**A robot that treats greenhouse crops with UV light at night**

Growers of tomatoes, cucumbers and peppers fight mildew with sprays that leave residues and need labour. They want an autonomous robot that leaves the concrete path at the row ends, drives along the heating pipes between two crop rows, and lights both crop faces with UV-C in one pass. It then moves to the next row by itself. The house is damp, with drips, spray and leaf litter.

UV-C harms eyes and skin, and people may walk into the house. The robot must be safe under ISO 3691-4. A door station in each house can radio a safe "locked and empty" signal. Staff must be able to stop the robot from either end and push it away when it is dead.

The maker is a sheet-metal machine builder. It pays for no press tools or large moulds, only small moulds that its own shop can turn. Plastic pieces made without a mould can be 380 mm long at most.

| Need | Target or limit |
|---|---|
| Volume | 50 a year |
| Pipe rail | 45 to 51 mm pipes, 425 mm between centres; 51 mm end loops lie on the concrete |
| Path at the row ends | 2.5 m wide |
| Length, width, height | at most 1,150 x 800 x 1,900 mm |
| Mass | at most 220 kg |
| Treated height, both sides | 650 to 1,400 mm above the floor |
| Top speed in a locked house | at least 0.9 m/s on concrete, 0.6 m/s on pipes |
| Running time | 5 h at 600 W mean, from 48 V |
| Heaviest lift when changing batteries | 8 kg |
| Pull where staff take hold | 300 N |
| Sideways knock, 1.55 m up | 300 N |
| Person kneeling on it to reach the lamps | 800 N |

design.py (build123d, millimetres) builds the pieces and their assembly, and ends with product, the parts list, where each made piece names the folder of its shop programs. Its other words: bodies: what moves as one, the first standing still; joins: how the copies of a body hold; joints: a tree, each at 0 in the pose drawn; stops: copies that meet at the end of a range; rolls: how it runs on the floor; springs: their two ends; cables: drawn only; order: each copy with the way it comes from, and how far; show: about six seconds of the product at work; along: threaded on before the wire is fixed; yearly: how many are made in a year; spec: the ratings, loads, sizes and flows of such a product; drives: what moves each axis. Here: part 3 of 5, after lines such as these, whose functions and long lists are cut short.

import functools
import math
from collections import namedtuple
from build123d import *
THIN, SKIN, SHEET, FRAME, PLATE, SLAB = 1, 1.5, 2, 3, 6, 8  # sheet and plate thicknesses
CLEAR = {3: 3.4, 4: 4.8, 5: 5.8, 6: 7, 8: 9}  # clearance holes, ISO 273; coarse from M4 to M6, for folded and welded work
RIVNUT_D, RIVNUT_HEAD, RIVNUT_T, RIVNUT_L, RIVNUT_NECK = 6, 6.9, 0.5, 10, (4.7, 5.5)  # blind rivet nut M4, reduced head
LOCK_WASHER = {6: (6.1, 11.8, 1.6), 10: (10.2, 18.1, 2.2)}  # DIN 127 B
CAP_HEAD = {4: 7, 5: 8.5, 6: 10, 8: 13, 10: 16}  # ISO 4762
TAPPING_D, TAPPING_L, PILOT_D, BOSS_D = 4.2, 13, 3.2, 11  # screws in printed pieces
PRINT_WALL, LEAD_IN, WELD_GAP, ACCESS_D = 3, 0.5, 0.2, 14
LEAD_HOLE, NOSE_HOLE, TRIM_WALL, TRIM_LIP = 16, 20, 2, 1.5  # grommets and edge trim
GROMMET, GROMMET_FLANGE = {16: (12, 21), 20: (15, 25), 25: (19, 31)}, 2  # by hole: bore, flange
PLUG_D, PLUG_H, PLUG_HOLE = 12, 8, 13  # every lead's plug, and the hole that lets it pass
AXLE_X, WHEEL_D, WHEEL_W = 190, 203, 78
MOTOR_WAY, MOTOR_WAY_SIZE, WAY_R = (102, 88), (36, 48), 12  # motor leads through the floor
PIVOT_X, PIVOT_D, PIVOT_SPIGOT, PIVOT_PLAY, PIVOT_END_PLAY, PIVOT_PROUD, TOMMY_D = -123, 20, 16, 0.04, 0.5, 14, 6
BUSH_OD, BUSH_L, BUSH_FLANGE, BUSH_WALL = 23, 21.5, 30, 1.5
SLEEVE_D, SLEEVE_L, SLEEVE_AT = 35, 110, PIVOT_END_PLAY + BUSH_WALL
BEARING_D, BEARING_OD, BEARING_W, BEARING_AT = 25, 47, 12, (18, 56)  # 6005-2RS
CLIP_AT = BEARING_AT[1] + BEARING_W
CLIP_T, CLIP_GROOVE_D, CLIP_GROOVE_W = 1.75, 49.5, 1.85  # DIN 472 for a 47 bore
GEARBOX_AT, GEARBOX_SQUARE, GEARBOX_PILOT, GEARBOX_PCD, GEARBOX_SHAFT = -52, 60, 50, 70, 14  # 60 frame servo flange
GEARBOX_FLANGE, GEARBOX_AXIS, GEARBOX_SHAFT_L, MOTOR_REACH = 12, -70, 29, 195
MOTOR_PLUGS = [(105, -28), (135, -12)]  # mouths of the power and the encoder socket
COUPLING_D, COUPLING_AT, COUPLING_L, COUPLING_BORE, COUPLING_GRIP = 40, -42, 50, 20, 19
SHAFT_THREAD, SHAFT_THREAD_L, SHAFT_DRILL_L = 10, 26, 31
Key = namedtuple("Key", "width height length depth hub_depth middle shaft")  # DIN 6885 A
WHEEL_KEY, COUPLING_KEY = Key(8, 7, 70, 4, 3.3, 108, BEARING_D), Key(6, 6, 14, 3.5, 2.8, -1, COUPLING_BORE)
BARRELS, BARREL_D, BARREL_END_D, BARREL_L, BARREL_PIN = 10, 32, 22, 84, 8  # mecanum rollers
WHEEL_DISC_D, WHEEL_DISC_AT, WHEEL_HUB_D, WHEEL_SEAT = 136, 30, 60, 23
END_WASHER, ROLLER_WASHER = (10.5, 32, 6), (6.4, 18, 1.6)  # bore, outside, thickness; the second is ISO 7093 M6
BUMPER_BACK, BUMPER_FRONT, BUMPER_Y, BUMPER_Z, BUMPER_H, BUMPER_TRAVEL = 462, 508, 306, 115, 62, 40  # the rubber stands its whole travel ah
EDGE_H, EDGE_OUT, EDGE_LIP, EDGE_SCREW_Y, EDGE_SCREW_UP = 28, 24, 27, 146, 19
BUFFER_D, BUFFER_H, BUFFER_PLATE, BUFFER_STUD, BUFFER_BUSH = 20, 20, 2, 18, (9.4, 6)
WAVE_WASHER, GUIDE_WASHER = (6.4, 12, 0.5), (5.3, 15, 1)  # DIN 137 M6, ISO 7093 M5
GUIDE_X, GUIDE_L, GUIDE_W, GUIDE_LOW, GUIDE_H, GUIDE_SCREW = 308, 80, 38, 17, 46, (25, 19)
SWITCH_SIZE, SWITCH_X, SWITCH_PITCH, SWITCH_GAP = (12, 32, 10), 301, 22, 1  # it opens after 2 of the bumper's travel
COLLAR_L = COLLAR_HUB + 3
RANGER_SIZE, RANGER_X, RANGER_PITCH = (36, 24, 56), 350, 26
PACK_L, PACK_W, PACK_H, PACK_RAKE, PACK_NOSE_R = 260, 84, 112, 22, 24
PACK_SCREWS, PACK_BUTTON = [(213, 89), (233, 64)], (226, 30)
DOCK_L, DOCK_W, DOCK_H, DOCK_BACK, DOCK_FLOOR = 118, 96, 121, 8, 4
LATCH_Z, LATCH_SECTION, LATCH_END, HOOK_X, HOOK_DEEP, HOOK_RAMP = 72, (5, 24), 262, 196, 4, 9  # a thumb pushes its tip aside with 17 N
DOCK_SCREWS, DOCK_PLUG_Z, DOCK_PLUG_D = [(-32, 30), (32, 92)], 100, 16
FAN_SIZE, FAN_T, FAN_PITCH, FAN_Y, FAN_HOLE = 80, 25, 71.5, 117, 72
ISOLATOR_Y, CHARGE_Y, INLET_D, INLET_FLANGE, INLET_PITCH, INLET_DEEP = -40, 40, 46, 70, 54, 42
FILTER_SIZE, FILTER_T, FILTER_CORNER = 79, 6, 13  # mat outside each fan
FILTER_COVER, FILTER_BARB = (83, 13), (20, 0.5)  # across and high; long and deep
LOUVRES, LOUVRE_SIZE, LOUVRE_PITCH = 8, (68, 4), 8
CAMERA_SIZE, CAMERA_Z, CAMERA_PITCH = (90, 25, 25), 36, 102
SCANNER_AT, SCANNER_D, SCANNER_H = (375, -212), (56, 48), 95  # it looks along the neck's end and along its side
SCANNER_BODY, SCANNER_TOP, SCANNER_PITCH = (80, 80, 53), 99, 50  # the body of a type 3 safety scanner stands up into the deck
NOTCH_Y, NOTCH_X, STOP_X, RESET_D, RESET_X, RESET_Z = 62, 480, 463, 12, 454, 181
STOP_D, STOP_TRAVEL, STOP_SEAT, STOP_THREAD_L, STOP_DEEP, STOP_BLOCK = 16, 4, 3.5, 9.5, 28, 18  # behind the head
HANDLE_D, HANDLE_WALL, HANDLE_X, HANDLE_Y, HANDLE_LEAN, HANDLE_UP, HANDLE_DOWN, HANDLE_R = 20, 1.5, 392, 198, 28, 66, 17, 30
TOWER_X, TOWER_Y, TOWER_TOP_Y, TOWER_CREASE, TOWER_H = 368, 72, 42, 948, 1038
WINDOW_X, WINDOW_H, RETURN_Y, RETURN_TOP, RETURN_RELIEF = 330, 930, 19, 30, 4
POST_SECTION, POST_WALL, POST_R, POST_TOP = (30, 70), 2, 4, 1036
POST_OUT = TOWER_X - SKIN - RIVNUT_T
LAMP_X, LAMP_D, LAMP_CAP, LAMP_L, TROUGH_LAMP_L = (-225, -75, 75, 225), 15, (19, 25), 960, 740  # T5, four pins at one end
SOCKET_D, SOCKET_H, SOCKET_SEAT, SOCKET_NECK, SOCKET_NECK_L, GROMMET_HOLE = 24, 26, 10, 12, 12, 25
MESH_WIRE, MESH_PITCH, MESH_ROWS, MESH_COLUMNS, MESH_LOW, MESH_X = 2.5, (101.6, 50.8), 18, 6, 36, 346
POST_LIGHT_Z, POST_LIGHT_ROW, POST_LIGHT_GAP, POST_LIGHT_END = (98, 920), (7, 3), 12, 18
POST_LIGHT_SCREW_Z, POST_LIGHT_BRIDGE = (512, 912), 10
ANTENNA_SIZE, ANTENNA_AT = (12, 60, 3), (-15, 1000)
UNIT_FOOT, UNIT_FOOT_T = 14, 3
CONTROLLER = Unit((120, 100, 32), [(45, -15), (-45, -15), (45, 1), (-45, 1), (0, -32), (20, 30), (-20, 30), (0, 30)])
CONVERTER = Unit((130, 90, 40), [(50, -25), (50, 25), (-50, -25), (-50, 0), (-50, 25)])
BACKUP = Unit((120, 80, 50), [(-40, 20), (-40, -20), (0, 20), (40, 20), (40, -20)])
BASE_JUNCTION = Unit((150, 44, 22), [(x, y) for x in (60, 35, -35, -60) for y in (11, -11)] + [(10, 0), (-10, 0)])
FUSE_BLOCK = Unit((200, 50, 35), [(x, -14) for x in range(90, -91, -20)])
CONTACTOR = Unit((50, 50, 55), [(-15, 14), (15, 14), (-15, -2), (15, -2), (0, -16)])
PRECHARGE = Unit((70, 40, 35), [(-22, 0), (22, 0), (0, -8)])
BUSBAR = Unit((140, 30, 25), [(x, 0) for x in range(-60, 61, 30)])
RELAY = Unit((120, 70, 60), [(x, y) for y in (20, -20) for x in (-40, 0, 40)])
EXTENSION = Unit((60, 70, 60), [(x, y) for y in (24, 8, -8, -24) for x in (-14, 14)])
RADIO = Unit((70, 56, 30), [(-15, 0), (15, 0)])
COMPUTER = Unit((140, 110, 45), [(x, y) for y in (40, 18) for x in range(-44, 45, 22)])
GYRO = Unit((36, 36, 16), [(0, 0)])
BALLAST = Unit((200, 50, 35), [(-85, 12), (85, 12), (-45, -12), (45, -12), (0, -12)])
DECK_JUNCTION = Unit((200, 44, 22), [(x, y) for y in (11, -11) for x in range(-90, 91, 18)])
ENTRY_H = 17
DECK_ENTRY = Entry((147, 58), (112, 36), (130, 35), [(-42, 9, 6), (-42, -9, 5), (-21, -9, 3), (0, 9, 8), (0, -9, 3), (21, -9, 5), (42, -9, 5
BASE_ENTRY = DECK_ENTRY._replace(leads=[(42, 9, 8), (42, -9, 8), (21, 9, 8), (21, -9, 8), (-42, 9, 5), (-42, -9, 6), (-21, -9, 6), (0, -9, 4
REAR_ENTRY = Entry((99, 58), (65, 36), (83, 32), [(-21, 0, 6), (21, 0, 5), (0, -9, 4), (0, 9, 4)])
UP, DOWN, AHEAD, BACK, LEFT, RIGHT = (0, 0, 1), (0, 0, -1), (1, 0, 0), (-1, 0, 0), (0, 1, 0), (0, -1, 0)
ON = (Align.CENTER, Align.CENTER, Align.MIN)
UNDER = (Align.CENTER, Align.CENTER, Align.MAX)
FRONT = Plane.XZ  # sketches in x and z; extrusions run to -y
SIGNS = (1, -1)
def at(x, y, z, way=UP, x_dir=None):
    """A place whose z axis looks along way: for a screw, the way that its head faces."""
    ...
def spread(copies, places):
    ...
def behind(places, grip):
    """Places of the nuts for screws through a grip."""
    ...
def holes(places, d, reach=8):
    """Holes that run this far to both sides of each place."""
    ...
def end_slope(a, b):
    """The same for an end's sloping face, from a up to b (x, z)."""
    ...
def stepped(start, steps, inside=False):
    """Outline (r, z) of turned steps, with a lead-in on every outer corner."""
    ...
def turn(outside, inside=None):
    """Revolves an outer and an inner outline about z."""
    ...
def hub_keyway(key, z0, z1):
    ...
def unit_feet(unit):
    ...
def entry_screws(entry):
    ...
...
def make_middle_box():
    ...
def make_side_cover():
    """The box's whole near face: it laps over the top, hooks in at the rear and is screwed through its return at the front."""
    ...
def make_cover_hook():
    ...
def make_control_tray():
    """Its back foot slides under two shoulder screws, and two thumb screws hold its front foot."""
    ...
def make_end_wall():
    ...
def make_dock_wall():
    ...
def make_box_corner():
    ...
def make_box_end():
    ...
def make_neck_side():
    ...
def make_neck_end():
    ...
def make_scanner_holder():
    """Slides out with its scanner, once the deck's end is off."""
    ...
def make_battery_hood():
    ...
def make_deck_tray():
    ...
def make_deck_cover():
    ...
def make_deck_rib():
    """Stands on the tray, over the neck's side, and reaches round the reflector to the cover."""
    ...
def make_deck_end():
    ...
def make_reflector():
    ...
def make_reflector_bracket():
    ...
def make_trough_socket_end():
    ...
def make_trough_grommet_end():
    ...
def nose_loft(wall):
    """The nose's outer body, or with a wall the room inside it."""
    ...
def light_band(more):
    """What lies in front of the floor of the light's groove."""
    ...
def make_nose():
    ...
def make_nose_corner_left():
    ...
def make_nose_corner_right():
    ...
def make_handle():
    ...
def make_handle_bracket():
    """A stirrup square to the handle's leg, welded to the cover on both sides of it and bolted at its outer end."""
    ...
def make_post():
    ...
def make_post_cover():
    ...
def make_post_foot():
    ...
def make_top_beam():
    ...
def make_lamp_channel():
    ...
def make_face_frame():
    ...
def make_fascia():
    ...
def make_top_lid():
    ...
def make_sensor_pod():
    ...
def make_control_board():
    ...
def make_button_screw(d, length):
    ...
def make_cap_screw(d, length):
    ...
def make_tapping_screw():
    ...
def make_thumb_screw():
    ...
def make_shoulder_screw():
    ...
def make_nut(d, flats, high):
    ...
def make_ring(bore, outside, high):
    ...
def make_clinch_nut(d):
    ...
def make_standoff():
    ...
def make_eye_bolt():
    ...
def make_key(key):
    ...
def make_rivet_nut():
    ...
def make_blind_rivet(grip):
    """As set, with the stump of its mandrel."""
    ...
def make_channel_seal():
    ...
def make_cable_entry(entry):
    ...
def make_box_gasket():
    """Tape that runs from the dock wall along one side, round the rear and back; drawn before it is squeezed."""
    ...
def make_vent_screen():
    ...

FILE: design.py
def make_filter_frame():
    long, deep = FILTER_BARB
    with BuildPart() as frame:
        with BuildSketch():
            RectangleRounded(FAN_SIZE, FAN_SIZE, 2)
            Circle(FAN_HOLE / 2, mode=Mode.SUBTRACT)
            with GridLocations(LOUVRE_PITCH, 0, LOUVRES, 1):  # finger guard
                Rectangle(1.5, FAN_SIZE)
            with GridLocations(FAN_PITCH, FAN_PITCH, 2, 2):
                Circle(CLEAR[4] / 2, mode=Mode.SUBTRACT)
        extrude(amount=FRAME)
        with GridLocations(0, FAN_SIZE, 1, 2):  # for the cover's barbs
            Box(long + 2, 2 * deep + 1, FRAME, mode=Mode.SUBTRACT)
    return frame.part


def make_filter_mat():
    with BuildPart() as mat:
        with BuildSketch() as outline:
            Rectangle(FILTER_SIZE, FILTER_SIZE)
            chamfer(outline.vertices(), FILTER_CORNER)
        extrude(amount=FILTER_T)
    return mat.part


def make_filter_cover():
    (across, high), (long, deep), room = FILTER_COVER, FILTER_BARB, FAN_SIZE + 0.4
    roof, catch = FRAME + FILTER_T, FRAME / 2 - 0.1
    with BuildPart() as cover:
        with BuildSketch():
            RectangleRounded(across, across, 3)
        extrude(amount=high)
        with BuildSketch():
            RectangleRounded(room, room, 2)
        extrude(amount=roof, mode=Mode.SUBTRACT)
        with Locations((0, 0, (roof + high) / 2)), GridLocations(0, LOUVRE_PITCH, 1, LOUVRES):  # the louvres slope down and out
            Box(*LOUVRE_SIZE, high, rotation=(-45, 0, 0), mode=Mode.SUBTRACT)
        with BuildSketch(Plane.YZ):
            Polygon((room / 2, 0), (room / 2, catch), (FAN_SIZE / 2 - deep, catch), align=None)
            mirror(about=Plane.YZ)
        extrude(amount=long / 2, both=True)
    return cover.part


def make_grommet(hole, panel):
    (bore, outside), lip = GROMMET[hole], GROMMET_FLANGE
    with BuildPart() as grommet:
        with Locations((0, 0, lip / 2), (0, 0, -panel - lip / 2)):
            Cylinder(outside / 2, lip)
        fillet(grommet.edges(), 0.4 * lip)
        Cylinder(hole / 2, panel, align=UNDER)
        Hole(bore / 2)
        fillet([e for e in grommet.edges().filter_by(GeomType.CIRCLE) if abs(e.radius - bore / 2) < 0.01], 0.2 * lip)
    return grommet.part


def make_edge_trim(size, panel):
    with BuildPart() as trim:
        for z, high, out in ((0, TRIM_LIP, TRIM_LIP), (-panel, panel, 0), (-panel - TRIM_LIP, TRIM_LIP, TRIM_LIP)):
            with BuildSketch(Plane.XY.offset(z)):
                for more, mode in ((out, Mode.ADD), (-TRIM_WALL, Mode.SUBTRACT)):
                    RectangleRounded(size[0] + 2 * more, size[1] + 2 * more, WAY_R + more, mode=mode)
            extrude(amount=high)
    return trim.part


def make_tube_insert():
    return make_ring(6, HANDLE_D - 2 * HANDLE_WALL, 18)


# ================================================================ bought running gear
def make_bearing_ring(bore, outside):
    with BuildPart() as ring:
        turn(stepped(0, [(outside, BEARING_W)]), stepped(0, [(bore, BEARING_W)], True))
    return ring.part

def make_pivot_bush():
    with BuildPart() as bush:
        turn([(BUSH_OD / 2 - 0.2, BUSH_WALL - BUSH_L), (BUSH_OD / 2, BUSH_WALL - BUSH_L + 0.6), (BUSH_OD / 2, 0), (BUSH_FLANGE / 2, 0), (BUSH_FLANGE / 2, BUSH_WALL)])
        Hole(PIVOT_D / 2)
    return bush.part


def make_circlip():
    with BuildPart() as clip:
        with BuildSketch():
            Circle(CLIP_GROOVE_D / 2)
            with Locations((0, -0.9)):
                Circle(CLIP_GROOVE_D / 2 - 3.5, mode=Mode.SUBTRACT)
            Rectangle(7, CLIP_GROOVE_D, align=(Align.CENTER, Align.MAX), mode=Mode.SUBTRACT)
        extrude(amount=CLIP_T)
    return clip.part


def make_coupling():
    end = COUPLING_AT + COUPLING_L
    with BuildPart() as coupling:
        turn(stepped(COUPLING_AT, [(COUPLING_D, COUPLING_AT + COUPLING_GRIP), (COUPLING_D - 2, end - COUPLING_GRIP), (COUPLING_D, end)]))
        for key, z in ((Key(5, 5, 0, 3, 2.3, 0, GEARBOX_SHAFT), COUPLING_AT), (COUPLING_KEY, end - COUPLING_GRIP)):
            with Locations((0, 0, z)):
                Cylinder(key.shaft / 2, COUPLING_GRIP, align=ON, mode=Mode.SUBTRACT)
            hub_keyway(key, z, z + COUPLING_GRIP)
        with Locations(*CLAMP_SCREWS):
            Cylinder(CAP_HEAD[6] / 2 + 0.25, COUPLING_D / 2, align=ON, mode=Mode.SUBTRACT)
            Cylinder(CAP_HEAD[6] / 2, 6, align=ON)
    return coupling.part


def make_gearmotor():
    half = GEARBOX_SQUARE / 2
    with BuildPart() as unit:
        Box(GEARBOX_SQUARE + 2, GEARBOX_SQUARE + 2, GEARBOX_FLANGE, align=UNDER)
        Cylinder(GEARBOX_PILOT / 2 - 0.02, 3, align=ON)
        Cylinder(half - 1, -GEARBOX_AXIS, align=UNDER)  # planetary stages
        with Locations((0, 0, GEARBOX_AXIS)):
            Box(GEARBOX_SQUARE, GEARBOX_SQUARE, GEARBOX_SQUARE)  # bevel stage
        with BuildSketch(Plane.YZ.offset(half)) as motor:  # motor, then brake and encoder
            with Locations((0, GEARBOX_AXIS)):
                Rectangle(GEARBOX_SQUARE, GEARBOX_SQUARE)
            chamfer(motor.vertices(), 7)
        extrude(amount=MOTOR_REACH - half)
        for x, z in MOTOR_PLUGS:
            with Locations(at(x, 0, z, AHEAD)):
                Cylinder(7, 26, align=ON)
            with Locations((x + 19, 0, z)):
                Box(12, 12, z - GEARBOX_AXIS, align=UNDER)
        holes(GEARBOX_TAPS, 5, GEARBOX_FLANGE)
        holes([Location()], 17.1, 20)
    return unit.part


def make_gearmotor_shaft():
    with BuildPart() as shaft:
        turn(stepped(-19, [(17, 6), (GEARBOX_SHAFT - 0.02, GEARBOX_SHAFT_L)]))
        with BuildSketch(Plane(key_seat(Key(5, 5, 0, 3, 0, GEARBOX_SHAFT_L - 10, GEARBOX_SHAFT)))):
            SlotOverall(16, 5)
        extrude(amount=5)
    return shaft.part


def make_mecanum_core(hand):
    reach, tab = BARREL_L / 2 + LEAD_IN, FRAME
    with BuildPart() as core:
        with Locations((0, 0, -WHEEL_W / 2)):
            Cylinder(WHEEL_HUB_D / 2, WHEEL_W / 2 + WHEEL_DISC_AT, align=ON)
        with Locations(*[(0, 0, s * (WHEEL_DISC_AT + tab / 2)) for s in SIGNS]):
            Cylinder(WHEEL_DISC_D / 2, tab)
        with Locations(*barrel_places(hand)):
            Cylinder(BARREL_PIN / 2, 2 * (reach + tab + 2))
            with Locations(*[(8, 0, s * (reach + tab / 2)) for s in SIGNS]):
                Box(38, 16, tab, align=(Align.MAX, Align.CENTER, Align.CENTER))
        Hole(BEARING_D / 2)
        hub_keyway(WHEEL_KEY, -WHEEL_W / 2, WHEEL_W / 2)
        with Locations((0, 0, WHEEL_SEAT)):
            Cylinder(END_WASHER[1] / 2 + 2, WHEEL_W, align=ON, mode=Mode.SUBTRACT)
    return core.part


def make_mecanum_barrel():
    bore, end, half = BARREL_PIN / 2 + 0.03, BARREL_END_D / 2, BARREL_L / 2
    with BuildPart() as barrel:
        with BuildSketch(FRONT):
            with BuildLine():
                Polyline((end, half), (bore, half), (bore, -half), (end, -half))
                ThreePointArc((end, -half), (BARREL_D / 2, 0), (end, half))
            make_face()
        revolve(axis=Axis.Z)
    return barrel.part


def make_buffer_stud():
    with BuildPart() as plate:
        Cylinder(BUFFER_D / 2, BUFFER_PLATE, align=ON)
        Cylinder(3, BUFFER_STUD, align=UNDER)
    return plate.part


def make_buffer_rubber():
    with BuildPart() as rubber:
        with Locations((0, 0, BUFFER_H / 2)):
            Cylinder(BUFFER_D / 2, BUFFER_H - 2 * BUFFER_PLATE)
        holes([Pos(0, 0, BUFFER_H)], BUFFER_BUSH[0], BUFFER_BUSH[1] + 1)
    return rubber.part


def make_buffer_bush():
    with BuildPart() as plate:
        with Locations((0, 0, BUFFER_H)):
            Cylinder(BUFFER_D / 2, BUFFER_PLATE, align=UNDER)
            Cylinder(BUFFER_BUSH[0] / 2, BUFFER_BUSH[1] + 1, align=UNDER)
            Hole(3, BUFFER_BUSH[1])
    return plate.part


def make_rubber_edge():
    with BuildPart() as edge:
        with BuildSketch(FRONT):
            with Locations((EDGE_OUT - EDGE_H / 2, 0)):
                Circle(EDGE_H / 2)
                Rectangle(EDGE_H, EDGE_H, align=(Align.MAX, Align.CENTER))
                Circle(EDGE_H / 2 - 5, mode=Mode.SUBTRACT)
            Rectangle(EDGE_H, EDGE_H, align=(Align.MAX, Align.CENTER), mode=Mode.SUBTRACT)
            with Locations((0, -BUMPER_H / 2 + 4)):
                Rectangle(FRAME, EDGE_LIP + BUMPER_H / 2 - 4, align=Align.MIN)
        extrude(amount=BUMPER_Y - LEAD_IN, both=True)
        holes(ROD_SCREWS, WAVE_WASHER[1] + 1, 5)
        holes(EDGE_SCREWS + CAP_SCREWS, CLEAR[4])
    return edge.part


# ================================================================ bought electrics
def make_unit(unit):
    """A boxed unit with two feet and a keyed socket for each lead."""
    long, wide, high = unit.size
    with BuildPart() as case:
        Box(long, wide, high, align=ON)
        fillet(case.edges().filter_by(Axis.Z), 3)
        Box(long + 2 * UNIT_FOOT, min(wide - 8, 40), UNIT_FOOT_T, align=ON)
        holes(unit_feet(unit), CLEAR[4])
        with Locations(*[(x, y, high) for x, y in unit.sockets]):
            Cylinder(PLUG_D / 2, PLUG_H, align=ON)
    return case.part


def make_battery():
    front, top = DOCK_BACK + PACK_L, DOCK_FLOOR + PACK_H
    face, length = end_slope((front, DOCK_FLOOR), (front - PACK_RAKE, top))
    with BuildPart() as pack:
        with BuildSketch(FRONT) as side:
            Polygon((DOCK_BACK, DOCK_FLOOR), (front, DOCK_FLOOR), (front - PACK_RAKE, top), (DOCK_BACK, top), align=None)
            fillet(side.vertices().sort_by_distance((front, top, 0))[0], PACK_NOSE_R)
        extrude(amount=PACK_W / 2, both=True)
        fillet([e for e in pack.edges() if abs(e.center().Y) > PACK_W / 2 - 1 and e.center().X > DOCK_BACK + 1 and e.center().Z > DOCK_FLOOR + 1], 10)
        with BuildSketch(face):  # type plate and charge gauge
            with Locations((0, length / 2 - 3)):
                RectangleRounded(56, 56, 3)
            with Locations((0, 14)):
                RectangleRounded(50, 12, 3)
        extrude(amount=-1.5, mode=Mode.SUBTRACT)
        for spots, recess, head, deep in (([PACK_BUTTON], 36, 22, 4), (PACK_SCREWS, 8, 6, 2)):  # a button in each finger grip, and the case's screws
            with Locations(*[at(x, s * (PACK_W / 2 - deep), z, (0, s, 0)) for x, z in spots for s in SIGNS]):
                Cylinder(recess / 2, deep, align=ON, mode=Mode.SUBTRACT)
                Cylinder(head / 2, deep - LEAD_IN, align=ON)
        with Locations((HOOK_X - 0.2, PACK_W / 2, LATCH_Z)):  # the latch's pocket
            Box(HOOK_RAMP + 3, 2 * HOOK_DEEP + 1, LATCH_SECTION[1] + 1, align=(Align.MIN, Align.CENTER, Align.CENTER), mode=Mode.SUBTRACT)
    return pack.part


def make_battery_dock():
    roof, inner = DOCK_FLOOR + PACK_H + 0.1, PACK_W / 2 + 0.2
    thick, high = LATCH_SECTION
    with BuildPart() as dock:
        Box(DOCK_L, DOCK_W, DOCK_H, align=(Align.MIN, Align.CENTER, Align.MIN))
        with Locations((DOCK_BACK, 0, DOCK_FLOOR)):
            Box(DOCK_L, 2 * inner, roof - DOCK_FLOOR, align=(Align.MIN, Align.CENTER, Align.MIN), mode=Mode.SUBTRACT)
        with BuildSketch(Plane.XY.offset(LATCH_Z)):  # the latch: a spring arm beside the pack, out to its nose
            with Locations((DOCK_L, inner)):
                Rectangle(LATCH_END - DOCK_L, thick, align=Align.MIN)
            Polygon((HOOK_X, inner), (HOOK_X, inner - HOOK_DEEP), (HOOK_X + 1, inner - HOOK_DEEP), (HOOK_X + 1 + HOOK_RAMP, inner), align=None)
        extrude(amount=high / 2, both=True)
        with Locations(DOCK_PLUG):
            Cylinder(DOCK_PLUG_D / 2, PLUG_H, align=ON)
        holes(DOCK_BOLTS, 4, FRAME + 7)
    return dock.part


def make_inlet():
    with BuildPart() as inlet:
        with BuildSketch():
            RectangleRounded(INLET_FLANGE, INLET_FLANGE, 6)
        extrude(amount=4)
        Cylinder(INLET_D / 2, INLET_DEEP, align=UNDER)
        holes(INLET_SCREWS, CLEAR[4])
    return inlet.part


def make_isolator():
    with BuildPart() as isolator:
        add(make_inlet())
        holes([Pos(0, 0, 4)], 12.1, 14)
        holes([Pos(0, 0, -8.3)], 16.2, 1.6)  # seat of the spindle's collar
    return isolator.part


def make_isolator_knob():
    with BuildPart() as knob:
        with Locations((0, 0, 4.2)):
            Cylinder(20, 5, align=ON)
            Box(10, 46, 22, align=ON)
            Cylinder(6, 14, align=UNDER)
        with Locations((0, 0, -8.3)):
            Cylinder(8, 3)
    return knob.part


def make_charge_socket():
    with BuildPart() as socket:
        add(make_inlet())
        Cylinder(19, 16, align=ON)
        holes([Pos(s * 8, 0, 16) for s in SIGNS], 4.2, 14)  # the contacts are sleeves, 6 down these holes
        holes([Pos(0, s * 10, 16) for s in SIGNS], 2.2, 10)  # pilot
    return socket.part


def make_charge_cap():
    with BuildPart() as cap:
        turn([(21.5, 6), (21.5, 18), (20.5, 19)], [(19, 6), (19, 16), (0, 16), (0, 19)])
    return cap.part


def make_fan():
    with BuildPart() as fan:
        with BuildSketch():
            RectangleRounded(FAN_SIZE, FAN_SIZE, 4)
            Circle(FAN_SIZE / 2 - 2, mode=Mode.SUBTRACT)
            Circle(16)
        extrude(amount=FAN_T)
        with Locations((0, 0, FAN_T / 2)), PolarLocations(27, 7):
            Box(24, 20, 1.5, rotation=(40, 0, 0))
        holes(FAN_SCREWS, 4.3, FAN_T + SHEET + FRAME)
    return fan.part


def make_bumper_switch():
    with BuildPart() as switch:
        Box(*SWITCH_SIZE, align=ON)
        holes(SWITCH_SCREWS, CLEAR[3], SWITCH_SIZE[2])
    return switch.part


def make_range_finder():
    with BuildPart() as finder:
        Box(*RANGER_SIZE, align=ON)
        holes([at(0, -RANGER_SIZE[1] / 2, RANGER_SIZE[2] - 10, LEFT)], 14, 1)  # lens
        holes(RANGER_SCREWS, 3, PLATE + 8)
        Cylinder(PLUG_D / 2, PLATE, align=UNDER)  # the lead's moulded neck
    return finder.part


def make_camera():
    with BuildPart() as camera:
        with BuildSketch():
            SlotOverall(*CAMERA_SIZE[:2])
        extrude(amount=CAMERA_SIZE[2])
        with BuildSketch():  # ears
            SlotOverall(CAMERA_PITCH + 14, 14)
        extrude(amount=FRAME)
        Cylinder(PLUG_D / 2, PLUG_H, align=UNDER)
        holes([Pos(x, 0, CAMERA_SIZE[2]) for x in (-32, -17, 11, 32)], 10, 1)  # lenses
        holes(CAMERA_SCREWS, CLEAR[4])
    return camera.part


def make_scanner():
    with BuildPart() as scanner:
        with BuildSketch():
            RectangleRounded(*SCANNER_BODY[:2], 6)
        extrude(amount=SCANNER_BODY[2])
        with Locations((0, 0, SCANNER_BODY[2])):
            Cone(SCANNER_D[0] / 2, SCANNER_D[1] / 2, SCANNER_H - SCANNER_BODY[2], align=ON)
        with Locations(*SCANNER_PLUGS):
            Cylinder(PLUG_D / 2, PLUG_H, align=ON)
        holes(SCANNER_SCREWS, 4, SHEET + 8)
    return scanner.part


def make_antenna():
    with BuildPart() as antenna:
        Box(*ANTENNA_SIZE, align=ON)
    return antenna.part


def make_stop_body():
    with BuildPart() as body:
        turn([(STOP_D / 2, -STOP_THREAD_L), (STOP_D / 2, 0), (10, 0), (10, 7), (9, 8)])
        holes([Pos(0, 0, 8)], 13.2, 9)
        holes([Pos(0, 0, 1.5)], 14.4, 2.6)  # way of the plunger's collar
    return body.part


def make_stop_contacts():
    with BuildPart() as contacts:
        with Locations((0, 0, -STOP_THREAD_L)):
            Box(STOP_BLOCK + 2, STOP_BLOCK + 2, 6, align=UNDER)
            Box(STOP_BLOCK, STOP_BLOCK, STOP_DEEP - STOP_THREAD_L, align=UNDER)
    return contacts.part


def make_stop_head():
    with BuildPart() as head:
        turn([(7.1, 3), (7.1, 4), (6.5, 4), (6.5, 13), (13, 13), (15, 20), (15, 27)])
        fillet(head.edges().group_by(Axis.Z)[-1], 3)
    return head.part


def make_reset_button():
    with BuildPart() as button:
        r = RESET_D / 2
        turn([(r, -12), (r, -PRINT_WALL - 3), (r + 0.6, -PRINT_WALL - 0.4), (r, -PRINT_WALL - 0.1), (r, 0), (7.5, 0), (7.5, 2), (r, 3)])
        holes([Pos(0, 0, 3)], 9, 1)
    return button.part


def make_presence_sensor():
    with BuildPart() as sensor:
        turn([(STOP_D / 2, -12), (STOP_D / 2, 0), (10, 0), (10, 14)])
        fillet(sensor.edges().group_by(Axis.Z)[-1], 7)
    return sensor.part


def make_nose_light():
    with BuildPart() as light:
        add(light_band(0))
        add(Pos(LEAD_IN, 0, 0) * nose_loft(0), mode=Mode.INTERSECT)
    return light.part


def make_post_light():
    wide, thick = POST_LIGHT_ROW
    with BuildPart() as light:
        with BuildSketch(Plane.YZ.offset(POST_OUT)):
            with Locations((0, sum(POST_LIGHT_Z) / 2)):
                Rectangle(POST_LIGHT_GAP + wide, POST_LIGHT_Z[1] - POST_LIGHT_Z[0])
                Rectangle(POST_LIGHT_GAP - wide, POST_LIGHT_Z[1] - POST_LIGHT_Z[0] - 2 * POST_LIGHT_END, mode=Mode.SUBTRACT)
            with Locations((0, POST_LIGHT_SCREW_Z[0])):
                Rectangle(POST_LIGHT_GAP, POST_LIGHT_BRIDGE)
        extrude(amount=thick)
        holes(LIGHT_SCREWS, CLEAR[3])
        with Locations(POST_LIGHT_LEAD):  # the lead's moulded neck
            Cylinder(PLUG_D / 2, POST_WALL, align=UNDER)
    return light.part


def lamp_pins(d, long, mode):
    with GridLocations(7.9, 6.35, 2, 2):
        Cylinder(d / 2, long, align=UNDER, mode=mode)


def make_lamp(length):
    r, cap = LAMP_CAP[0] / 2, LAMP_CAP[1]
    with BuildPart() as lamp:
        turn(stepped(0, [(2 * r, cap), (LAMP_D, length - cap), (2 * r, length)]))
        lamp_pins(2.3, 7, Mode.ADD)
    return lamp.part


def make_lamp_socket():
    with BuildPart() as socket:
        turn([(SOCKET_NECK / 2, -SOCKET_NECK_L), (SOCKET_NECK / 2, 0), (SOCKET_D / 2, 0), (SOCKET_D / 2, SOCKET_H)])
        with Locations((0, 0, SOCKET_SEAT)):
            Cylinder(LAMP_CAP[0] / 2, SOCKET_H, align=ON, mode=Mode.SUBTRACT)
            lamp_pins(2.3, 8, Mode.SUBTRACT)
    return socket.part


def make_guard_mesh():
    across = TOWER_Y - SKIN - MESH_WIRE / 2
    with BuildPart() as mesh:
        with Locations(*[at(0, across, MESH_LOW + k * MESH_PITCH[1], AHEAD) for k in range(MESH_ROWS)]):
            Cylinder(MESH_WIRE / 2, 2 * MESH_X)
        with Locations((0, across - MESH_WIRE + 0.4, 2)), GridLocations(MESH_PITCH[0], 0, MESH_COLUMNS, 1):
            Cylinder(MESH_WIRE / 2, WINDOW_H + 10, align=ON)
    return mesh.part


# ================================================================ assembly
WHEEL_LOCKS, COLLAR_LOCKS = spread(MECANUMS, [Pos(0, 0, WHEEL_SEAT + END_WASHER[2])]), behind(RODS, COLLAR_L)
ROD_LOCKS, GUIDE_WASHERS = spread(BUMPERS, ROD_SCREWS), spread(GUIDES, GUIDE_SCREWS)
PIVOT_LOCK = PIVOT_WASHER * Pos(0, 0, END_WASHER[2])
# Wheel and rod screws have lock washers; the other screws of the drives are set with medium threadlocker
# Screws by name: standard, diameter, length, places
SCREWS = {
    "Skirt screw": ("ISO7380", 5, 10, spread(BOTH, SKIRT_SCREWS)),
    "Bay hatch screw": ("ISO7380", 5, 8, spread(BAY_HATCHES, HATCH_SCREWS)),
    "Box hatch screw": ("ISO7380", 5, 8, spread([ON_BOX], spread(BOX_HATCHES, HATCH_SCREWS))),
    "Flange screw": ("ISO7380", 6, 16, spread(DRIVES, FLANGE_SCREWS)),
    "Gearbox screw": ("ISO4762", 5, 55, spread(DRIVES, GEARBOX_SCREWS)),
    "Roller screw": ("ISO4762", 6, 20, spread(ROLLER_WASHERS, [Pos(0, 0, ROLLER_WASHER[2])])),
    "Wheel screw": ("ISO4762", SHAFT_THREAD, 25, spread(WHEEL_LOCKS, [Pos(0, 0, LOCK_WASHER[SHAFT_THREAD][2])])),
    "Pivot screw": ("ISO4762", SHAFT_THREAD, 25, [PIVOT_LOCK * Pos(0, 0, LOCK_WASHER[SHAFT_THREAD][2])]),
    "Rod screw": ("ISO7380", 6, 8, spread(ROD_LOCKS, [Pos(0, 0, WAVE_WASHER[2])])),
    "Collar screw": ("ISO4762", 6, 30, spread(COLLAR_LOCKS, [Pos(0, 0, LOCK_WASHER[6][2])])),
    "Edge screw": ("ISO7380", 4, 12, spread(BUMPERS, EDGE_SCREWS)),
    "Guide screw": ("ISO4762", 5, 45, spread(GUIDE_WASHERS, [Pos(0, 0, GUIDE_WASHER[2])])),
    "Switch screw": ("ISO7380", 3, 16, spread(SWITCHES, SWITCH_SCREWS)),
    "Finder screw": ("ISO7380", 3, 12, spread(RANGERS, RANGER_SCREWS)),
    "Dock screw": ("ISO7380", 4, 8, spread(DOCKS, DOCK_BOLTS)),
    "Floor unit screw": ("ISO7380", 4, 10, FLOOR_UNIT_SCREWS),
    "Plate unit screw": ("ISO7380", 4, 10, PLATE_UNIT_SCREWS),
    "Tray unit screw": ("ISO7380", 4, 10, TRAY_UNIT_SCREWS),
    "Control screw": ("ISO7380", 4, 8, CONTROL_SCREWS),
    "Side cover screw": ("ISO7380", 4, 8, spread([ON_BOX], SIDE_COVER_SCREWS)),
    "Base entry screw": ("ISO7380", 5, 25, BASE_ENTRY_SCREWS),
    "Rib screw": ("ISO7380", 5, 10, spread(spread(DECKS, RIB_PLACES), RIB_SCREWS)),
    "Light screw": ("ISO7380", 3, 6, spread(TOWERS, LIGHT_SCREWS)),
    "Board screw": ("ISO7380", 3, 6, spread([BOARD], BOARD_SCREWS)),
    "Base screw": ("ISO7380", 6, 16, spread(BOTH, BASE_SCREWS)),
    "Wall screw": ("ISO4762", 8, 12, spread([ON_BOX], WALL_SCREWS)),
    "Fan screw": ("ISO7380", 4, 40, spread([ON_BOX], spread(FANS, FAN_SCREWS))),
    "Inlet screw": ("ISO7380", 4, 10, spread([ON_BOX], spread(INLETS, INLET_SCREWS))),
    "Neck screw": ("ISO7380", 6, 10, spread(NECKS, NECK_SCREWS)),
    "Hood screw": ("ISO7380", 4, 8, spread([ON_NECK], HOOD_SCREWS)),
    "Camera screw": ("ISO7380", 4, 10, spread(NECKS, spread([CAMERA], CAMERA_SCREWS))),
    "Scanner screw": ("ISO7380", 4, 8, spread(NECKS, spread([SCANNER], SCANNER_SCREWS))),
    "Holder screw": ("ISO7380", 4, 8, spread(NECKS, HOLDER_SCREWS)),
    "Entry screw": ("ISO7380", 5, 25, spread([ENTRY], entry_screws(DECK_ENTRY))),
    "Tray screw": ("ISO7380", 6, 12, spread(DECKS, TRAY_SCREWS)),
    "Foot bolt": ("ISO4762", 8, 25, spread(DECKS, FOOT_BOLTS)),
    "Trough screw": ("ISO7380", 5, 8, spread(DECKS, TROUGH_SCREWS)),
    "Reflector screw": ("ISO7380", 4, 10, spread(spread(DECKS, SUPPORTS), [REFLECTOR_SCREW])),
    "Deck screw": ("ISO7380", 5, 10, spread(DECKS, DECK_SCREWS)),
    "Deck end screw": ("ISO7380", 5, 10, spread(DECKS, END_PANEL_SCREWS)),
    "Ear screw": ("ISO7380", 5, 8, spread(DECKS, EAR_SCREWS)),
    "Bracket screw": ("ISO7380", 5, 16, spread(DECKS, BRACKET_SCREWS)),
    "Handle screw": ("ISO7380", 6, 16, behind(spread(DECKS, HANDLE_FEET), FRAME)),
    "Channel screw": ("ISO7380", 4, 12, spread(TOWERS, CHANNEL_SCREWS)),
    "Face screw": ("ISO7380", 4, 12, spread(TOWERS, FACE_SCREWS)),
    "Cover screw": ("ISO7380", 4, 12, spread(TOWERS, COVER_SCREWS)),
    "Pod screw": ("ISO4762", 4, 16, spread(TOWERS, POD_SCREWS)),
    "Cap screw": ("TAPPING", TAPPING_D, TAPPING_L, spread(BUMPERS, CAP_SCREWS)),
    "Corner screw": ("TAPPING", TAPPING_D, TAPPING_L, spread([ON_BOX], spread(CORNERS, CORNER_SCREWS))),
    "Box end screw": ("TAPPING", TAPPING_D, TAPPING_L, spread([ON_BOX], spread(CORNERS, PANEL_SCREWS))),
    "Nose screw": ("TAPPING", TAPPING_D, TAPPING_L, spread(DECKS, NOSE_SCREWS)),
    "Lid screw": ("TAPPING", TAPPING_D, TAPPING_L, spread(TOWERS, [LID_SCREW])),
}
# Self-clinching nuts by name: thread, the sheet that holds them, its copies, places
CLINCH_NUTS = {
    "Floor nut": (4, "Floor", 1, behind(FLOOR_UNIT_SCREWS, UNIT_FOOT_T + FRAME)),
    "Skirt nut": (5, "Fender frame", 2, behind(SCREWS["Skirt screw"][3], SHEET + FRAME)),
    "Base nut": (6, "Fender frame", 2, behind(SCREWS["Base screw"][3], SLAB + FRAME)),
    "Box nut": (6, "Middle box", 1, behind(SCREWS["Neck screw"][3], FRAME + SHEET)),
    "Hatch nut": (5, "Middle box", 1, behind(SCREWS["Box hatch screw"][3], 2 * SHEET)),
    "Inlet nut": (4, "Box end", 1, behind(SCREWS["Inlet screw"][3], 4 + SHEET)),
    "Hood nut": (4, "Neck end", 1, behind(SCREWS["Hood screw"][3], SHEET + FRAME)),
    "Sensor nut": (4, "Neck end", 2, spread(NECKS, behind(HOLDER_SCREWS, SHEET + FRAME) + behind(spread([CAMERA], CAMERA_SCREWS), 2 * FRAME))),
    "Neck nut": (6, "Neck side", 2, behind(SCREWS["Tray screw"][3], 2 * FRAME)),
    "Tray nut": (5, "Deck tray", 1, behind(SCREWS["Deck screw"][3], 2 * FRAME) + behind(SCREWS["Deck end screw"][3] + SCREWS["Trough screw"][3], SHEET + FRAME)),
    "Tray unit nut": (4, "Deck tray", 1, behind(TRAY_UNIT_SCREWS, UNIT_FOOT_T + FRAME)),
    "Entry nut": (5, "Deck tray", 1, behind(SCREWS["Entry screw"][3], ENTRY_H + FRAME)),
    "Rib nut": (5, "Deck tray", 1, behind(SCREWS["Rib screw"][3], 2 * FRAME)),
    "Control nut": (4, "Control tray", 1, behind(CONTROL_SCREWS, UNIT_FOOT_T + SHEET)),
    "Standoff nut": (3, "Control tray", 1, behind(STANDOFFS, SHEET)),
    "Side cover nut": (4, "Middle box", 1, behind(SCREWS["Side cover screw"][3], 2 * SHEET)),
    "Ear nut": (5, "Deck end", 2, behind(SCREWS["Ear screw"][3], FRAME + SHEET)),
    "Eye nut": (4, "Deck cover", 1, behind(spread(DECKS, DECK_EYES), FRAME)),
}
EYES = spread(DECKS, DECK_EYES) + spread(TOWERS, POST_EYES)
GROMMETS = spread([ON_TOWER], LAMP_GROMMETS) + spread(DECKS, [TROUGH_GROMMET])


def lay(piece, *places):
    """Copies of a piece at the places of one list, or at every product of several."""
    return [place * piece for place in functools.reduce(spread, places)]


def screws(name):
    standard, d, length, places = SCREWS[name]
    return lay(make_tapping_screw() if standard == "TAPPING" else (make_cap_screw if standard == "ISO4762" else make_button_screw)(d, length), places)


def clinch_nuts(name):
    d, _, _, places = CLINCH_NUTS[name]
    return lay(make_clinch_nut(d), places)


if __name__ == "__main__":
    bearings = [Pos(0, 0, z) for z in BEARING_AT]
    seat = [Pos(0, 0, SOCKET_SEAT)]
    assembly = Compound(children=[
        Location() * make_floor(),  # Floor-1
        *lay(make_side_plate(), ACROSS),  # Side plate
        *lay(make_bulkhead(), BOTH),  # Bulkhead
        *lay(make_fender_frame(), BOTH),  # Fender frame
        Location() * make_rear_wall(),  # Rear wall-1
        *lay(make_skirt_strut(), BOTH),  # Skirt strut
        *lay(make_hatch(), BAY_HATCHES),  # Hatch
        *lay(make_hatch(), [ON_BOX], BOX_HATCHES),  # Box hatch
        *lay(make_skirt(), BOTH),  # Skirt
        *lay(make_fender_end(), BOTH),  # Fender end
        *lay(make_fender_end_mirrored(), BOTH),  # Mirrored fender end
        Location() * make_rear_hanger(),  # Rear hanger-1
        Location() * make_front_hanger(),  # Front hanger-1
        Location() * make_axle_beam(),  # Axle beam-1
        *lay(make_axle_cheek(), ACROSS),  # Axle cheek
        PIVOT * Pos(0, 0, SLEEVE_AT) * make_pivot_sleeve(),  # Pivot sleeve-1
        *lay(make_pivot_bush(), PIVOT_BUSHES),  # Pivot bush
        PIVOT * make_pivot_pin(),  # Pivot pin-1
        PIVOT_WASHER * make_wheel_washer(),  # Pivot washer-1
        PIVOT_LOCK * make_ring(*LOCK_WASHER[SHAFT_THREAD]),  # Pivot lock washer-1
        *lay(make_axle_housing(), DRIVES),  # Axle housing
        *lay(make_wheel_shaft(), DRIVES),  # Wheel shaft
        *lay(make_bearing_ring(BEARING_D, 32), DRIVES, bearings),  # Bearing inner ring
        *lay(make_bearing_ring(32.1, BEARING_OD), DRIVES, bearings),  # Bearing outer ring
        *lay(make_circlip(), DRIVES, [Pos(0, 0, CLIP_AT)]),  # Circlip
        *lay(make_key(WHEEL_KEY), DRIVES, [key_seat(WHEEL_KEY)]),  # Wheel key
        *lay(make_key(COUPLING_KEY), DRIVES, [key_seat(COUPLING_KEY)]),  # Coupling key
        *lay(make_coupling(), DRIVES),  # Jaw coupling

        *lay(make_gearmotor(), GEARMOTORS),  # Gearmotor
        *lay(make_gearmotor_shaft(), DRIVES, [Pos(0, 0, GEARBOX_AT)]),  # Gearmotor shaft
        *lay(make_wheel_hub(), DRIVES),  # Wheel hub
        *lay(make_rail_roller(), DRIVES),  # Rail roller
        *lay(make_roller_tyre(), DRIVES),  # Roller tyre
        *lay(make_mecanum_core(1), MECANUMS[:2]),  # Left-hand mecanum core
        *lay(make_mecanum_core(-1), MECANUMS[2:]),  # Right-hand mecanum core
        *lay(make_mecanum_barrel(), BARREL_PLACES[0] + BARREL_PLACES[1]),  # Left-hand mecanum roller
        *lay(make_mecanum_barrel(), BARREL_PLACES[2] + BARREL_PLACES[3]),  # Right-hand mecanum roller
        *lay(make_wheel_washer(), MECANUMS, [Pos(0, 0, WHEEL_SEAT)]),  # Wheel washer
        *lay(make_ring(*ROLLER_WASHER), ROLLER_WASHERS),  # Roller washer
        *lay(make_ring(*LOCK_WASHER[SHAFT_THREAD]), WHEEL_LOCKS),  # Wheel lock washer
        *lay(make_bumper_bar(), BUMPERS),  # Bumper bar
        *lay(make_rubber_edge(), BUMPERS),  # Rubber edge
        *lay(make_bumper_cap(), BUMPERS, CAPS),  # Bumper cap
        *lay(make_bumper_rod(), RODS),  # Bumper rod
        *lay(make_buffer_stud(), BUFFERS),  # Buffer stud
        *lay(make_buffer_rubber(), BUFFERS),  # Buffer rubber
        *lay(make_buffer_bush(), BUFFERS),  # Buffer bush
        *lay(make_ring(*WAVE_WASHER), ROD_LOCKS),  # Rod washer
        *lay(make_stop_collar(), RODS),  # Stop collar
        *lay(make_ring(*LOCK_WASHER[6]), COLLAR_LOCKS),  # Collar lock washer
        *lay(make_ring(*GUIDE_WASHER), GUIDE_WASHERS),  # Guide washer
        *lay(make_bumper_spring(), RODS, [Pos(0, 0, GUIDE_L)]),  # Bumper spring
        *lay(make_bumper_guide(), GUIDES),  # Bumper guide
        *lay(make_bumper_switch(), SWITCHES),  # Bumper switch
        *lay(make_range_finder(), RANGERS),  # Range finder
        *lay(make_nut(4, 7, 5), behind(SCREWS["Edge screw"][3], FRAME + SHEET)),  # Edge nut
        *lay(make_unit(CONTROLLER), CONTROLLERS),  # Motor controller
        CONVERTERS[0] * make_unit(CONVERTER),  # Control converter-1
        CONVERTERS[1] * make_unit(CONVERTER),  # Computer converter-1
        BASE_JUNCTION_AT * make_unit(BASE_JUNCTION),  # Base junction-1
        Location() * make_base_plate(),  # Base plate-1
        BASE_ENTRY_AT * make_cable_entry(BASE_ENTRY),  # Base entry-1
        REAR_ENTRY_AT * make_cable_entry(REAR_ENTRY),  # Rear entry-1
        ON_BOX * make_box_gasket(),  # Box gasket-1
        ON_BOX * make_control_tray(),  # Control tray-1
        *lay(make_thumb_screw(), [ON_BOX], THUMB_SCREWS),  # Thumb screw
        *lay(make_shoulder_screw(), [ON_BOX], KEEPERS),  # Shoulder screw
        FUSE_BLOCK_AT * make_unit(FUSE_BLOCK),  # Fuse block-1
        *lay(make_unit(CONTACTOR), CONTACTORS),  # Contactor
        BUSBAR_AT * make_unit(BUSBAR),  # Busbar-1
        PRECHARGE_AT * make_unit(PRECHARGE),  # Precharge relay-1
        BACKUP_AT * make_unit(BACKUP),  # Backup supply-1
        RELAY_AT * make_unit(RELAY),  # Safety relay-1
        EXTENSION_AT * make_unit(EXTENSION),  # Relay extension-1
        RADIO_AT * make_unit(RADIO),  # Safety radio-1
        COMPUTER_AT * make_unit(COMPUTER),  # Computer-1
        GYRO_AT * make_unit(GYRO),  # Inertial unit-1
        BOARD * make_control_board(),  # Control board-1
        *lay(make_standoff(), STANDOFFS),  # Standoff
        ON_BOX * make_middle_box(),  # Middle box-1
        ON_BOX * make_side_cover(),  # Side cover-1
        *lay(make_cover_hook(), [ON_BOX], COVER_HOOKS),  # Cover hook
        ON_BOX * make_end_wall(),  # End wall-1
        ON_BOX * make_dock_wall(),  # Dock wall-1
        *lay(make_box_corner(), [ON_BOX], CORNERS),  # Box corner
        ON_BOX * make_box_end(),  # Box end-1
        ON_BOX * ISOLATOR * make_isolator(),  # Isolator-1
        ON_BOX * ISOLATOR * make_isolator_knob(),  # Isolator knob-1
        ON_BOX * CHARGE_SOCKET * make_charge_socket(),  # Charge socket-1
        ON_BOX * CHARGE_SOCKET * make_charge_cap(),  # Charge cap-1
        *lay(make_fan(), [ON_BOX], FANS),  # Fan
        *lay(make_nut(4, 7, 5), behind(SCREWS["Fan screw"][3], FRAME + SHEET + FAN_T)),  # Fan nut
        *lay(make_filter_frame(), [ON_BOX], FILTERS),  # Filter frame
        *lay(make_filter_mat(), [ON_BOX], FILTERS, [Pos(0, 0, FRAME)]),  # Filter mat
        *lay(make_filter_cover(), [ON_BOX], FILTERS),  # Filter cover
        *lay(make_battery_dock(), DOCKS),  # Battery dock
        *lay(make_battery(), DOCKS),  # Battery
        *lay(make_neck_side(), NECKS),  # Neck side
        *lay(make_vent_screen(), NECKS, [SCREEN]),  # Vent screen
        *lay(make_neck_end(), NECKS),  # Neck end
        ON_NECK * make_battery_hood(),  # Battery hood-1
        *lay(make_camera(), NECKS, [CAMERA]),  # Depth camera
        *lay(make_scanner(), NECKS, [SCANNER]),  # Laser scanner
        *lay(make_scanner_holder(), NECKS),  # Scanner holder
        ON_DECK * make_deck_tray(),  # Deck tray-1
        ENTRY * make_cable_entry(DECK_ENTRY),  # Cable entry-1
        *lay(make_unit(BALLAST), BALLASTS),  # Ballast
        DECK_JUNCTION_AT * make_unit(DECK_JUNCTION),  # Deck junction-1
        *lay(make_reflector(), DECKS),  # Reflector
        *lay(make_reflector_bracket(), DECKS, SUPPORTS),  # Reflector bracket
        *lay(make_nut(4, 7, 5), behind(SCREWS["Reflector screw"][3], THIN + SHEET)),  # Reflector nut
        *lay(make_trough_socket_end(), DECKS),  # Trough socket end
        *lay(make_trough_grommet_end(), DECKS),  # Trough grommet end
        *lay(make_deck_rib(), DECKS, RIB_PLACES),  # Deck rib
        ON_DECK * make_deck_cover(),  # Deck cover-1
        *lay(make_handle(), DECKS, [HANDLE]),  # Handle
        *lay(make_handle_bracket(), DECKS, HANDLE_FEET),  # Handle bracket
        *lay(make_nut(5, 8, 6), behind(SCREWS["Bracket screw"][3], 2 * FRAME)),  # Bracket nut
        *lay(make_tube_insert(), DECKS, HANDLE_FEET),  # Tube insert
        *lay(make_deck_end(), DECKS),  # Deck end
        *lay(make_nose(), DECKS),  # Nose
        *lay(make_nose_corner_left(), DECKS),  # Left nose corner
        *lay(make_nose_corner_right(), DECKS),  # Right nose corner
        *lay(make_nose_light(), DECKS),  # Nose light
        *lay(make_stop_body(), DECKS, [STOP]),  # Stop button body
        *lay(make_stop_head(), DECKS, [STOP]),  # Stop button head
        *lay(make_stop_contacts(), DECKS, [STOP]),  # Stop button contacts
        *lay(make_reset_button(), DECKS, [RESET]),  # Reset button
        *lay(make_reset_button(), DECKS, [RELEASE]),  # Brake button
        *lay(make_ring(STOP_D, 20, 4), behind(spread(DECKS, [STOP]), STOP_SEAT) + behind(spread(TOWERS, [PRESENCE]), PRINT_WALL)),  # Panel nut
        *lay(make_post_foot(), DECKS),  # Post foot
        *lay(make_post(), TOWERS),  # Post
        *lay(make_rivet_nut(), TOWERS, POST_NUTS),  # Post nut
        *lay(make_post_cover(), TOWERS),  # Post cover
        ON_TOWER * make_top_beam(),  # Top beam-1
        *lay(make_nut(8, 13, 9), behind(SCREWS["Foot bolt"][3], SLAB + 2 * FRAME)),  # Foot nut
        ON_TOWER * make_lamp_channel(),  # Lamp channel-1
        *lay(make_channel_seal(), TOWERS),  # Channel seal
        *lay(make_blind_rivet(2 * SKIN), TOWERS, CHANNEL_RIVET_PLACES),  # Channel rivet
        *lay(make_lamp_socket(), SOCKETS),  # Lamp socket
        *lay(make_nut(SOCKET_NECK, 18, 6), behind(SOCKETS[:4], SKIN) + behind(SOCKETS[4:], SHEET)),  # Socket nut
        *lay(make_grommet(GROMMET_HOLE, SHEET), GROMMETS),  # Grommet
        *lay(make_grommet(NOSE_HOLE, SHEET), DECKS, NOSE_WAY_PLACES),  # Nose grommet
        *lay(make_grommet(LEAD_HOLE, POST_WALL), TOWERS, POST_WAYS),  # Post grommet
        *lay(make_lamp(LAMP_L), SOCKETS[:4], seat),  # Upright lamp
        *lay(make_lamp(TROUGH_LAMP_L), SOCKETS[4:], seat),  # Trough lamp
        *lay(make_face_frame(), TOWERS),  # Face frame
        *lay(make_fascia(), TOWERS),  # Fascia
        *lay(make_guard_mesh(), TOWERS),  # Guard mesh
        *lay(make_post_light(), TOWERS),  # Post light
        *lay(make_sensor_pod(), TOWERS),  # Sensor pod
        *lay(make_presence_sensor(), TOWERS, [PRESENCE]),  # Presence sensor
        *lay(make_antenna(), TOWERS, [ANTENNA]),  # Antenna
        ON_TOWER * make_top_lid(),  # Top lid-1
        *lay(make_eye_bolt(), EYES),  # Eye bolt
        *screws("Skirt screw"),  # Skirt screw
        *screws("Bay hatch screw"),  # Bay hatch screw
        *screws("Box hatch screw"),  # Box hatch screw
        *screws("Flange screw"),  # Flange screw
        *screws("Gearbox screw"),  # Gearbox screw
        *screws("Roller screw"),  # Roller screw
        *screws("Wheel screw"),  # Wheel screw
        *screws("Rod screw"),  # Rod screw
        *screws("Collar screw"),  # Collar screw
        *screws("Edge screw"),  # Edge screw
        *screws("Guide screw"),  # Guide screw
        *screws("Switch screw"),  # Switch screw
        *screws("Finder screw"),  # Finder screw
        *screws("Dock screw"),  # Dock screw
        *screws("Floor unit screw"),  # Floor unit screw
        *screws("Plate unit screw"),  # Plate unit screw
        *screws("Tray unit screw"),  # Tray unit screw
        *screws("Board screw"),  # Board screw
        *screws("Base screw"),  # Base screw
        *screws("Wall screw"),  # Wall screw
        *screws("Fan screw"),  # Fan screw
        *screws("Inlet screw"),  # Inlet screw
        *screws("Neck screw"),  # Neck screw
        *screws("Hood screw"),  # Hood screw
        *screws("Camera screw"),  # Camera screw
        *screws("Scanner screw"),  # Scanner screw
        *screws("Tray screw"),  # Tray screw
        *screws("Foot bolt"),  # Foot bolt
        *screws("Trough screw"),  # Trough screw
        *screws("Deck screw"),  # Deck screw
        *screws("Deck end screw"),  # Deck end screw
        *screws("Handle screw"),  # Handle screw
        *screws("Channel screw"),  # Channel screw
        *screws("Face screw"),  # Face screw
        *screws("Pod screw"),  # Pod screw
        *screws("Cap screw"),  # Cap screw
        *screws("Corner screw"),  # Corner screw
        *screws("Box end screw"),  # Box end screw
        *screws("Nose screw"),  # Nose screw
        *screws("Lid screw"),  # Lid screw
        *screws("Pivot screw"),  # Pivot screw
        *screws("Holder screw"),  # Holder screw
        *screws("Entry screw"),  # Entry screw
        *screws("Reflector screw"),  # Reflector screw
        *screws("Ear screw"),  # Ear screw
        *screws("Bracket screw"),  # Bracket screw
        *screws("Cover screw"),  # Cover screw
        *screws("Control screw"),  # Control screw
        *screws("Side cover screw"),  # Side cover screw
        *screws("Base entry screw"),  # Base entry screw
        *screws("Rib screw"),  # Rib screw
        *screws("Light screw"),  # Light screw
        *clinch_nuts("Box nut"),  # Box nut
        *clinch_nuts("Inlet nut"),  # Inlet nut
        *clinch_nuts("Tray nut"),  # Tray nut
        *clinch_nuts("Eye nut"),  # Eye nut
        *clinch_nuts("Floor nut"),  # Floor nut
        *clinch_nuts("Skirt nut"),  # Skirt nut
        *clinch_nuts("Base nut"),  # Base nut
        *clinch_nuts("Hatch nut"),  # Hatch nut
        *clinch_nuts("Hood nut"),  # Hood nut
        *clinch_nuts("Neck nut"),  # Neck nut
        *clinch_nuts("Tray unit nut"),  # Tray unit nut
        *clinch_nuts("Sensor nut"),  # Sensor nut
        *clinch_nuts("Entry nut"),  # Entry nut
        *clinch_nuts("Ear nut"),  # Ear nut
        *clinch_nuts("Rib nut"),  # Rib nut
        *clinch_nuts("Control nut"),  # Control nut
        *clinch_nuts("Standoff nut"),  # Standoff nut
        *clinch_nuts("Side cover nut"),  # Side cover nut
        *lay(make_edge_trim(MOTOR_WAY_SIZE, FRAME), MOTOR_WAYS),  # Floor trim
    ])


# ================================================================ product
STEEL, SHEET_STEEL, STAINLESS = "mild steel S235", "steel DC01", "stainless steel 304"
SHEET_ALUMINIUM, SPRING_STEEL, AXLE_STEEL = "aluminium 5052-H32", "stainless spring steel 301", "structural steel S355"
MIRROR_SHEET = "aluminium 1050-H14"  # polished, it throws back about 75% of the UV-C
BLUE, BLACK, BRIGHT, NYLON = "#2f6cc0 paint", "#17181b paint", "stainless steel", "#1b1c1f plastic"
MADE = {
    "Floor": (STEEL, BLACK), "Side plate": (STEEL, BLACK), "Bulkhead": (STEEL, BLACK), "Fender frame": (STEEL, BLACK), "Rear wall": (STEEL, BLACK),
    "Skirt strut": (STEEL, BLACK), "Hatch": (SHEET_ALUMINIUM, BLACK),
    "Skirt": (STAINLESS, BRIGHT), "Fender end": (STAINLESS, BRIGHT), "Mirrored fender end": (STAINLESS, BRIGHT),
    "Axle housing": ("aluminium 6061-T6", "aluminium"), "Wheel hub": ("aluminium 6061-T6", "aluminium"),
    "Wheel shaft": ("stainless steel 303", BRIGHT), "Wheel washer": ("stainless steel 303", BRIGHT), "Rail roller": ("aluminium 6061-T6", "aluminium"),
    "Roller tyre": ("TPU", "#4a4038 plastic"), "Axle beam": (AXLE_STEEL, BLACK), "Axle cheek": (AXLE_STEEL, BLACK), "Pivot sleeve": (AXLE_STEEL, BLACK),
    "Pivot pin": ("stainless steel 303", BRIGHT), "Rear hanger": (STEEL, BLACK), "Front hanger": (STEEL, BLACK),
    "Bumper bar": (STAINLESS, BRIGHT), "Bumper cap": ("PA12", NYLON), "Bumper rod": ("stainless steel 303", BRIGHT),
    "Stop collar": ("free-cutting steel 11SMnPb30", "zinc steel"), "Bumper spring": (SPRING_STEEL, BRIGHT), "Bumper guide": ("acetal (POM)", "black plastic"),
    "Base plate": ("aluminium 6061-T6", "aluminium"), "Control board": ("FR4", "green plastic"),
    "Middle box": (SHEET_STEEL, BLUE), "End wall": (STEEL, BLUE), "Dock wall": (STEEL, BLUE), "Box corner": ("PA12", NYLON), "Box end": (SHEET_STEEL, BLUE),
    "Side cover": (SHEET_ALUMINIUM, BLUE), "Cover hook": (SHEET_ALUMINIUM, BLUE), "Control tray": (SHEET_ALUMINIUM, "aluminium"),
    "Neck side": (SHEET_ALUMINIUM, "aluminium"), "Neck end": (STEEL, BLACK), "Battery hood": (SHEET_STEEL, BLACK), "Scanner holder": (SHEET_STEEL, BLACK),
    "Deck tray": (SHEET_ALUMINIUM, "aluminium"), "Deck cover": (STEEL, BLUE), "Deck end": (SHEET_STEEL, BLUE), "Deck rib": (SHEET_ALUMINIUM, "aluminium"),
    "Reflector": (MIRROR_SHEET, "aluminium"), "Reflector bracket": (SHEET_ALUMINIUM, "aluminium"),
    "Trough socket end": (SHEET_ALUMINIUM, "aluminium"), "Trough grommet end": (SHEET_ALUMINIUM, "aluminium"),
    "Handle": (STAINLESS, BRIGHT), "Handle bracket": (STEEL, BLUE),
    "Nose": ("PA12", NYLON), "Left nose corner": ("PA12", NYLON), "Right nose corner": ("PA12", NYLON),
    "Post foot": (STEEL, BLACK), "Post": (STEEL, BLACK), "Top beam": (SHEET_STEEL, BLACK), "Lamp channel": (STAINLESS, BRIGHT),
    "Face frame": (STAINLESS, BLUE), "Fascia": (STAINLESS, BLUE), "Sensor pod": ("PA12", NYLON), "Top lid": (SHEET_STEEL, BLACK), "Post cover": (STAINLESS, BLACK),
}
PITCH = {3: 0.5, 4: 0.7, 5: 0.8, 12: 1, 16: 1, 6: 1}


def point(place, z=0):
    return [round(v, 3) for v in (place * Pos(0, 0, z)).position]


def facing(place):
    return [round(v, 5) + 0 for v in Plane(place).z_dir]


def threads(places, d, top, end, male=False):
    return [{"male": male, "d": d, "pitch": PITCH[d], "from": point(p, top), "to": point(p, end)} for p in places]


def bought(name, grams, finish="black plastic", material="ABS", **more):
    return {"bought": name, "grams": grams, "finish": finish, "material": material, **more}


HERE = [Location()]
# The brakes alone stop the robot at 0.24 g on the floor and 0.35 g on the rail; it would rock at 0.44 g
GEARMOTOR = "brushless servo gearmotor 48 V 200 W 3000 rpm, right-angle planetary gearbox 30:1, brake 0.4 N m 24 V, encoder 1024 lines, IP65"
MECANUM = "mecanum wheel 203 x 78, ten ball-bearing rollers, keyed 25 bore, 125 kg, {} hand"
STOP_BUTTON = "emergency stop switch, 16 mm hole, red 30 mm mushroom, twist release, two NC contacts 24 V"
MAIN_SWITCH = "rotary battery isolator switch 60 V, one pole 100 A and three poles 20 A"
BUFFER = "rubber buffer mount 20 x 20 M6, stud 18 mm and tapped hole"
CHARGE_INLET = "charge socket 60 V 30 A, two touch-proof female poles and a pilot pair, keyed, with sealing cap, IP67"
BOUGHT = {
    "Bearing inner ring": {"bought": "BEARING 6005"}, "Bearing outer ring": {"bought": "BEARING 6005"},
    "Circlip": bought("bore circlip DIN 472 47 x 1.75, groove 49.5 x 1.85", 6.5, "blackened steel", "spring steel", flexible=True),
    "Wheel key": bought("parallel key DIN6885 A 8 x 7 x 70, steel C45", 30, "bright steel", "steel C45"),
    "Coupling key": bought("parallel key DIN6885 A 6 x 6 x 14, steel C45", 3.6, "bright steel", "steel C45"),
    "Jaw coupling": bought("jaw coupling with clamp hubs 40 x 50, keyed bores 14 and 20, 21 N m, 42 N m peak", 130, "aluminium", "aluminium 6061-T6"),
    "Gearmotor": bought(GEARMOTOR, 3100, BLACK, "aluminium 6061-T6", threads=threads(GEARBOX_TAPS, 5, 0, -GEARBOX_FLANGE)),
    "Gearmotor shaft": bought(GEARMOTOR, 70, "bright steel", "alloy steel 42CrMo4"),
    "Left-hand mecanum core": bought(MECANUM.format("left"), 2100, "zinc steel", STEEL),
    "Right-hand mecanum core": bought(MECANUM.format("right"), 2100, "zinc steel", STEEL),
    "Left-hand mecanum roller": bought(MECANUM.format("left"), 95, "#6f6660 plastic", "TPU"),
    "Right-hand mecanum roller": bought(MECANUM.format("right"), 95, "#6f6660 plastic", "TPU"),
    "Roller washer": bought("large washer ISO 7093 M6 x 18", 2.8, BRIGHT, STAINLESS),
    "Wheel lock washer": bought("spring lock washer M10, DIN 127 B, 10.2 x 18.1 x 2.2", 2.5, BRIGHT, SPRING_STEEL),
    "Pivot lock washer": bought("spring lock washer M10, DIN 127 B, 10.2 x 18.1 x 2.2", 2.5, BRIGHT, SPRING_STEEL),
    "Pivot bush": bought("flanged composite bush 20 x 23 x 21.5, flange 30", 19.6, "tin-plated steel", "mild steel strip with sintered bronze and PTFE lining"),
    "Collar lock washer": bought("spring lock washer M6, DIN 127 B, 6.1 x 11.8 x 1.6", 0.8, BRIGHT, SPRING_STEEL),
    "Rod washer": {"bought": "DIN137 M6"}, "Guide washer": bought("large washer ISO 7093 M5 x 15", 1.2, BRIGHT, STAINLESS),
    "Buffer stud": bought(BUFFER, 8.6, "zinc steel", STEEL, threads=threads(HERE, 6, 0, -BUFFER_STUD, True)),
    "Buffer rubber": bought(BUFFER, 5.6, "black rubber", "rubber CR"),
    "Buffer bush": bought(BUFFER, 5.8, "zinc steel", STEEL, threads=threads(HERE, 6, BUFFER_H, BUFFER_H - BUFFER_BUSH[1])),
    "Post nut": bought("blind rivet nut M4, reduced head, sheet 0.5-3, steel", 1.1, "zinc steel", STEEL, threads=threads(HERE, 4, -RIVNUT_NECK[1], -RIVNUT_L)),
    "Rubber edge": bought("hollow EPDM bumper profile 28 x 24 with fixing lip, 611 long", 400, "black rubber", "rubber EPDM"),
    "Bumper switch": bought("inductive safety switch 24 V, 3 mm, two OSSD outputs, flat 12 x 32 x 10, IP67", 16, "yellow plastic", "PA6"),
    "Range finder": bought("optical range finder 24 V, 20 to 300 mm, NPN output, IP67", 60, threads=threads(RANGER_SCREWS, 3, -PLATE, -PLATE - 8)),
    "Edge nut": {"bought": "ISO10511 M4"}, "Fan nut": {"bought": "ISO10511 M4"}, "Foot nut": {"bought": "ISO7040 M8"}, "Socket nut": {"bought": "ISO4035 M12x1"},
    "Reflector nut": {"bought": "ISO10511 M4"}, "Bracket nut": {"bought": "ISO7040 M5"},
    "Motor controller": bought("two-channel brushless motor controller 48 V 2 x 20 A, brake outputs with release input, safe torque off, current limit input, encoder echo, CAN, potted, IP67", 480, "aluminium", "aluminium 6061-T6"),
    "Control converter": bought("DC-DC converter 48 V to 24 V 150 W, fused, potted, IP67", 600, "aluminium", "aluminium 6061-T6"),
    "Computer converter": bought("DC-DC converter 48 V to 12 V 100 W, fused, potted, IP67", 550, "aluminium", "aluminium 6061-T6"),
    "Base junction": bought("sensor junction box 24 V, 8 ports, IP67", 190, "yellow plastic"),
    "Deck junction": bought("sensor junction box 24 V, 22 ports, IP67", 300, "yellow plastic"),
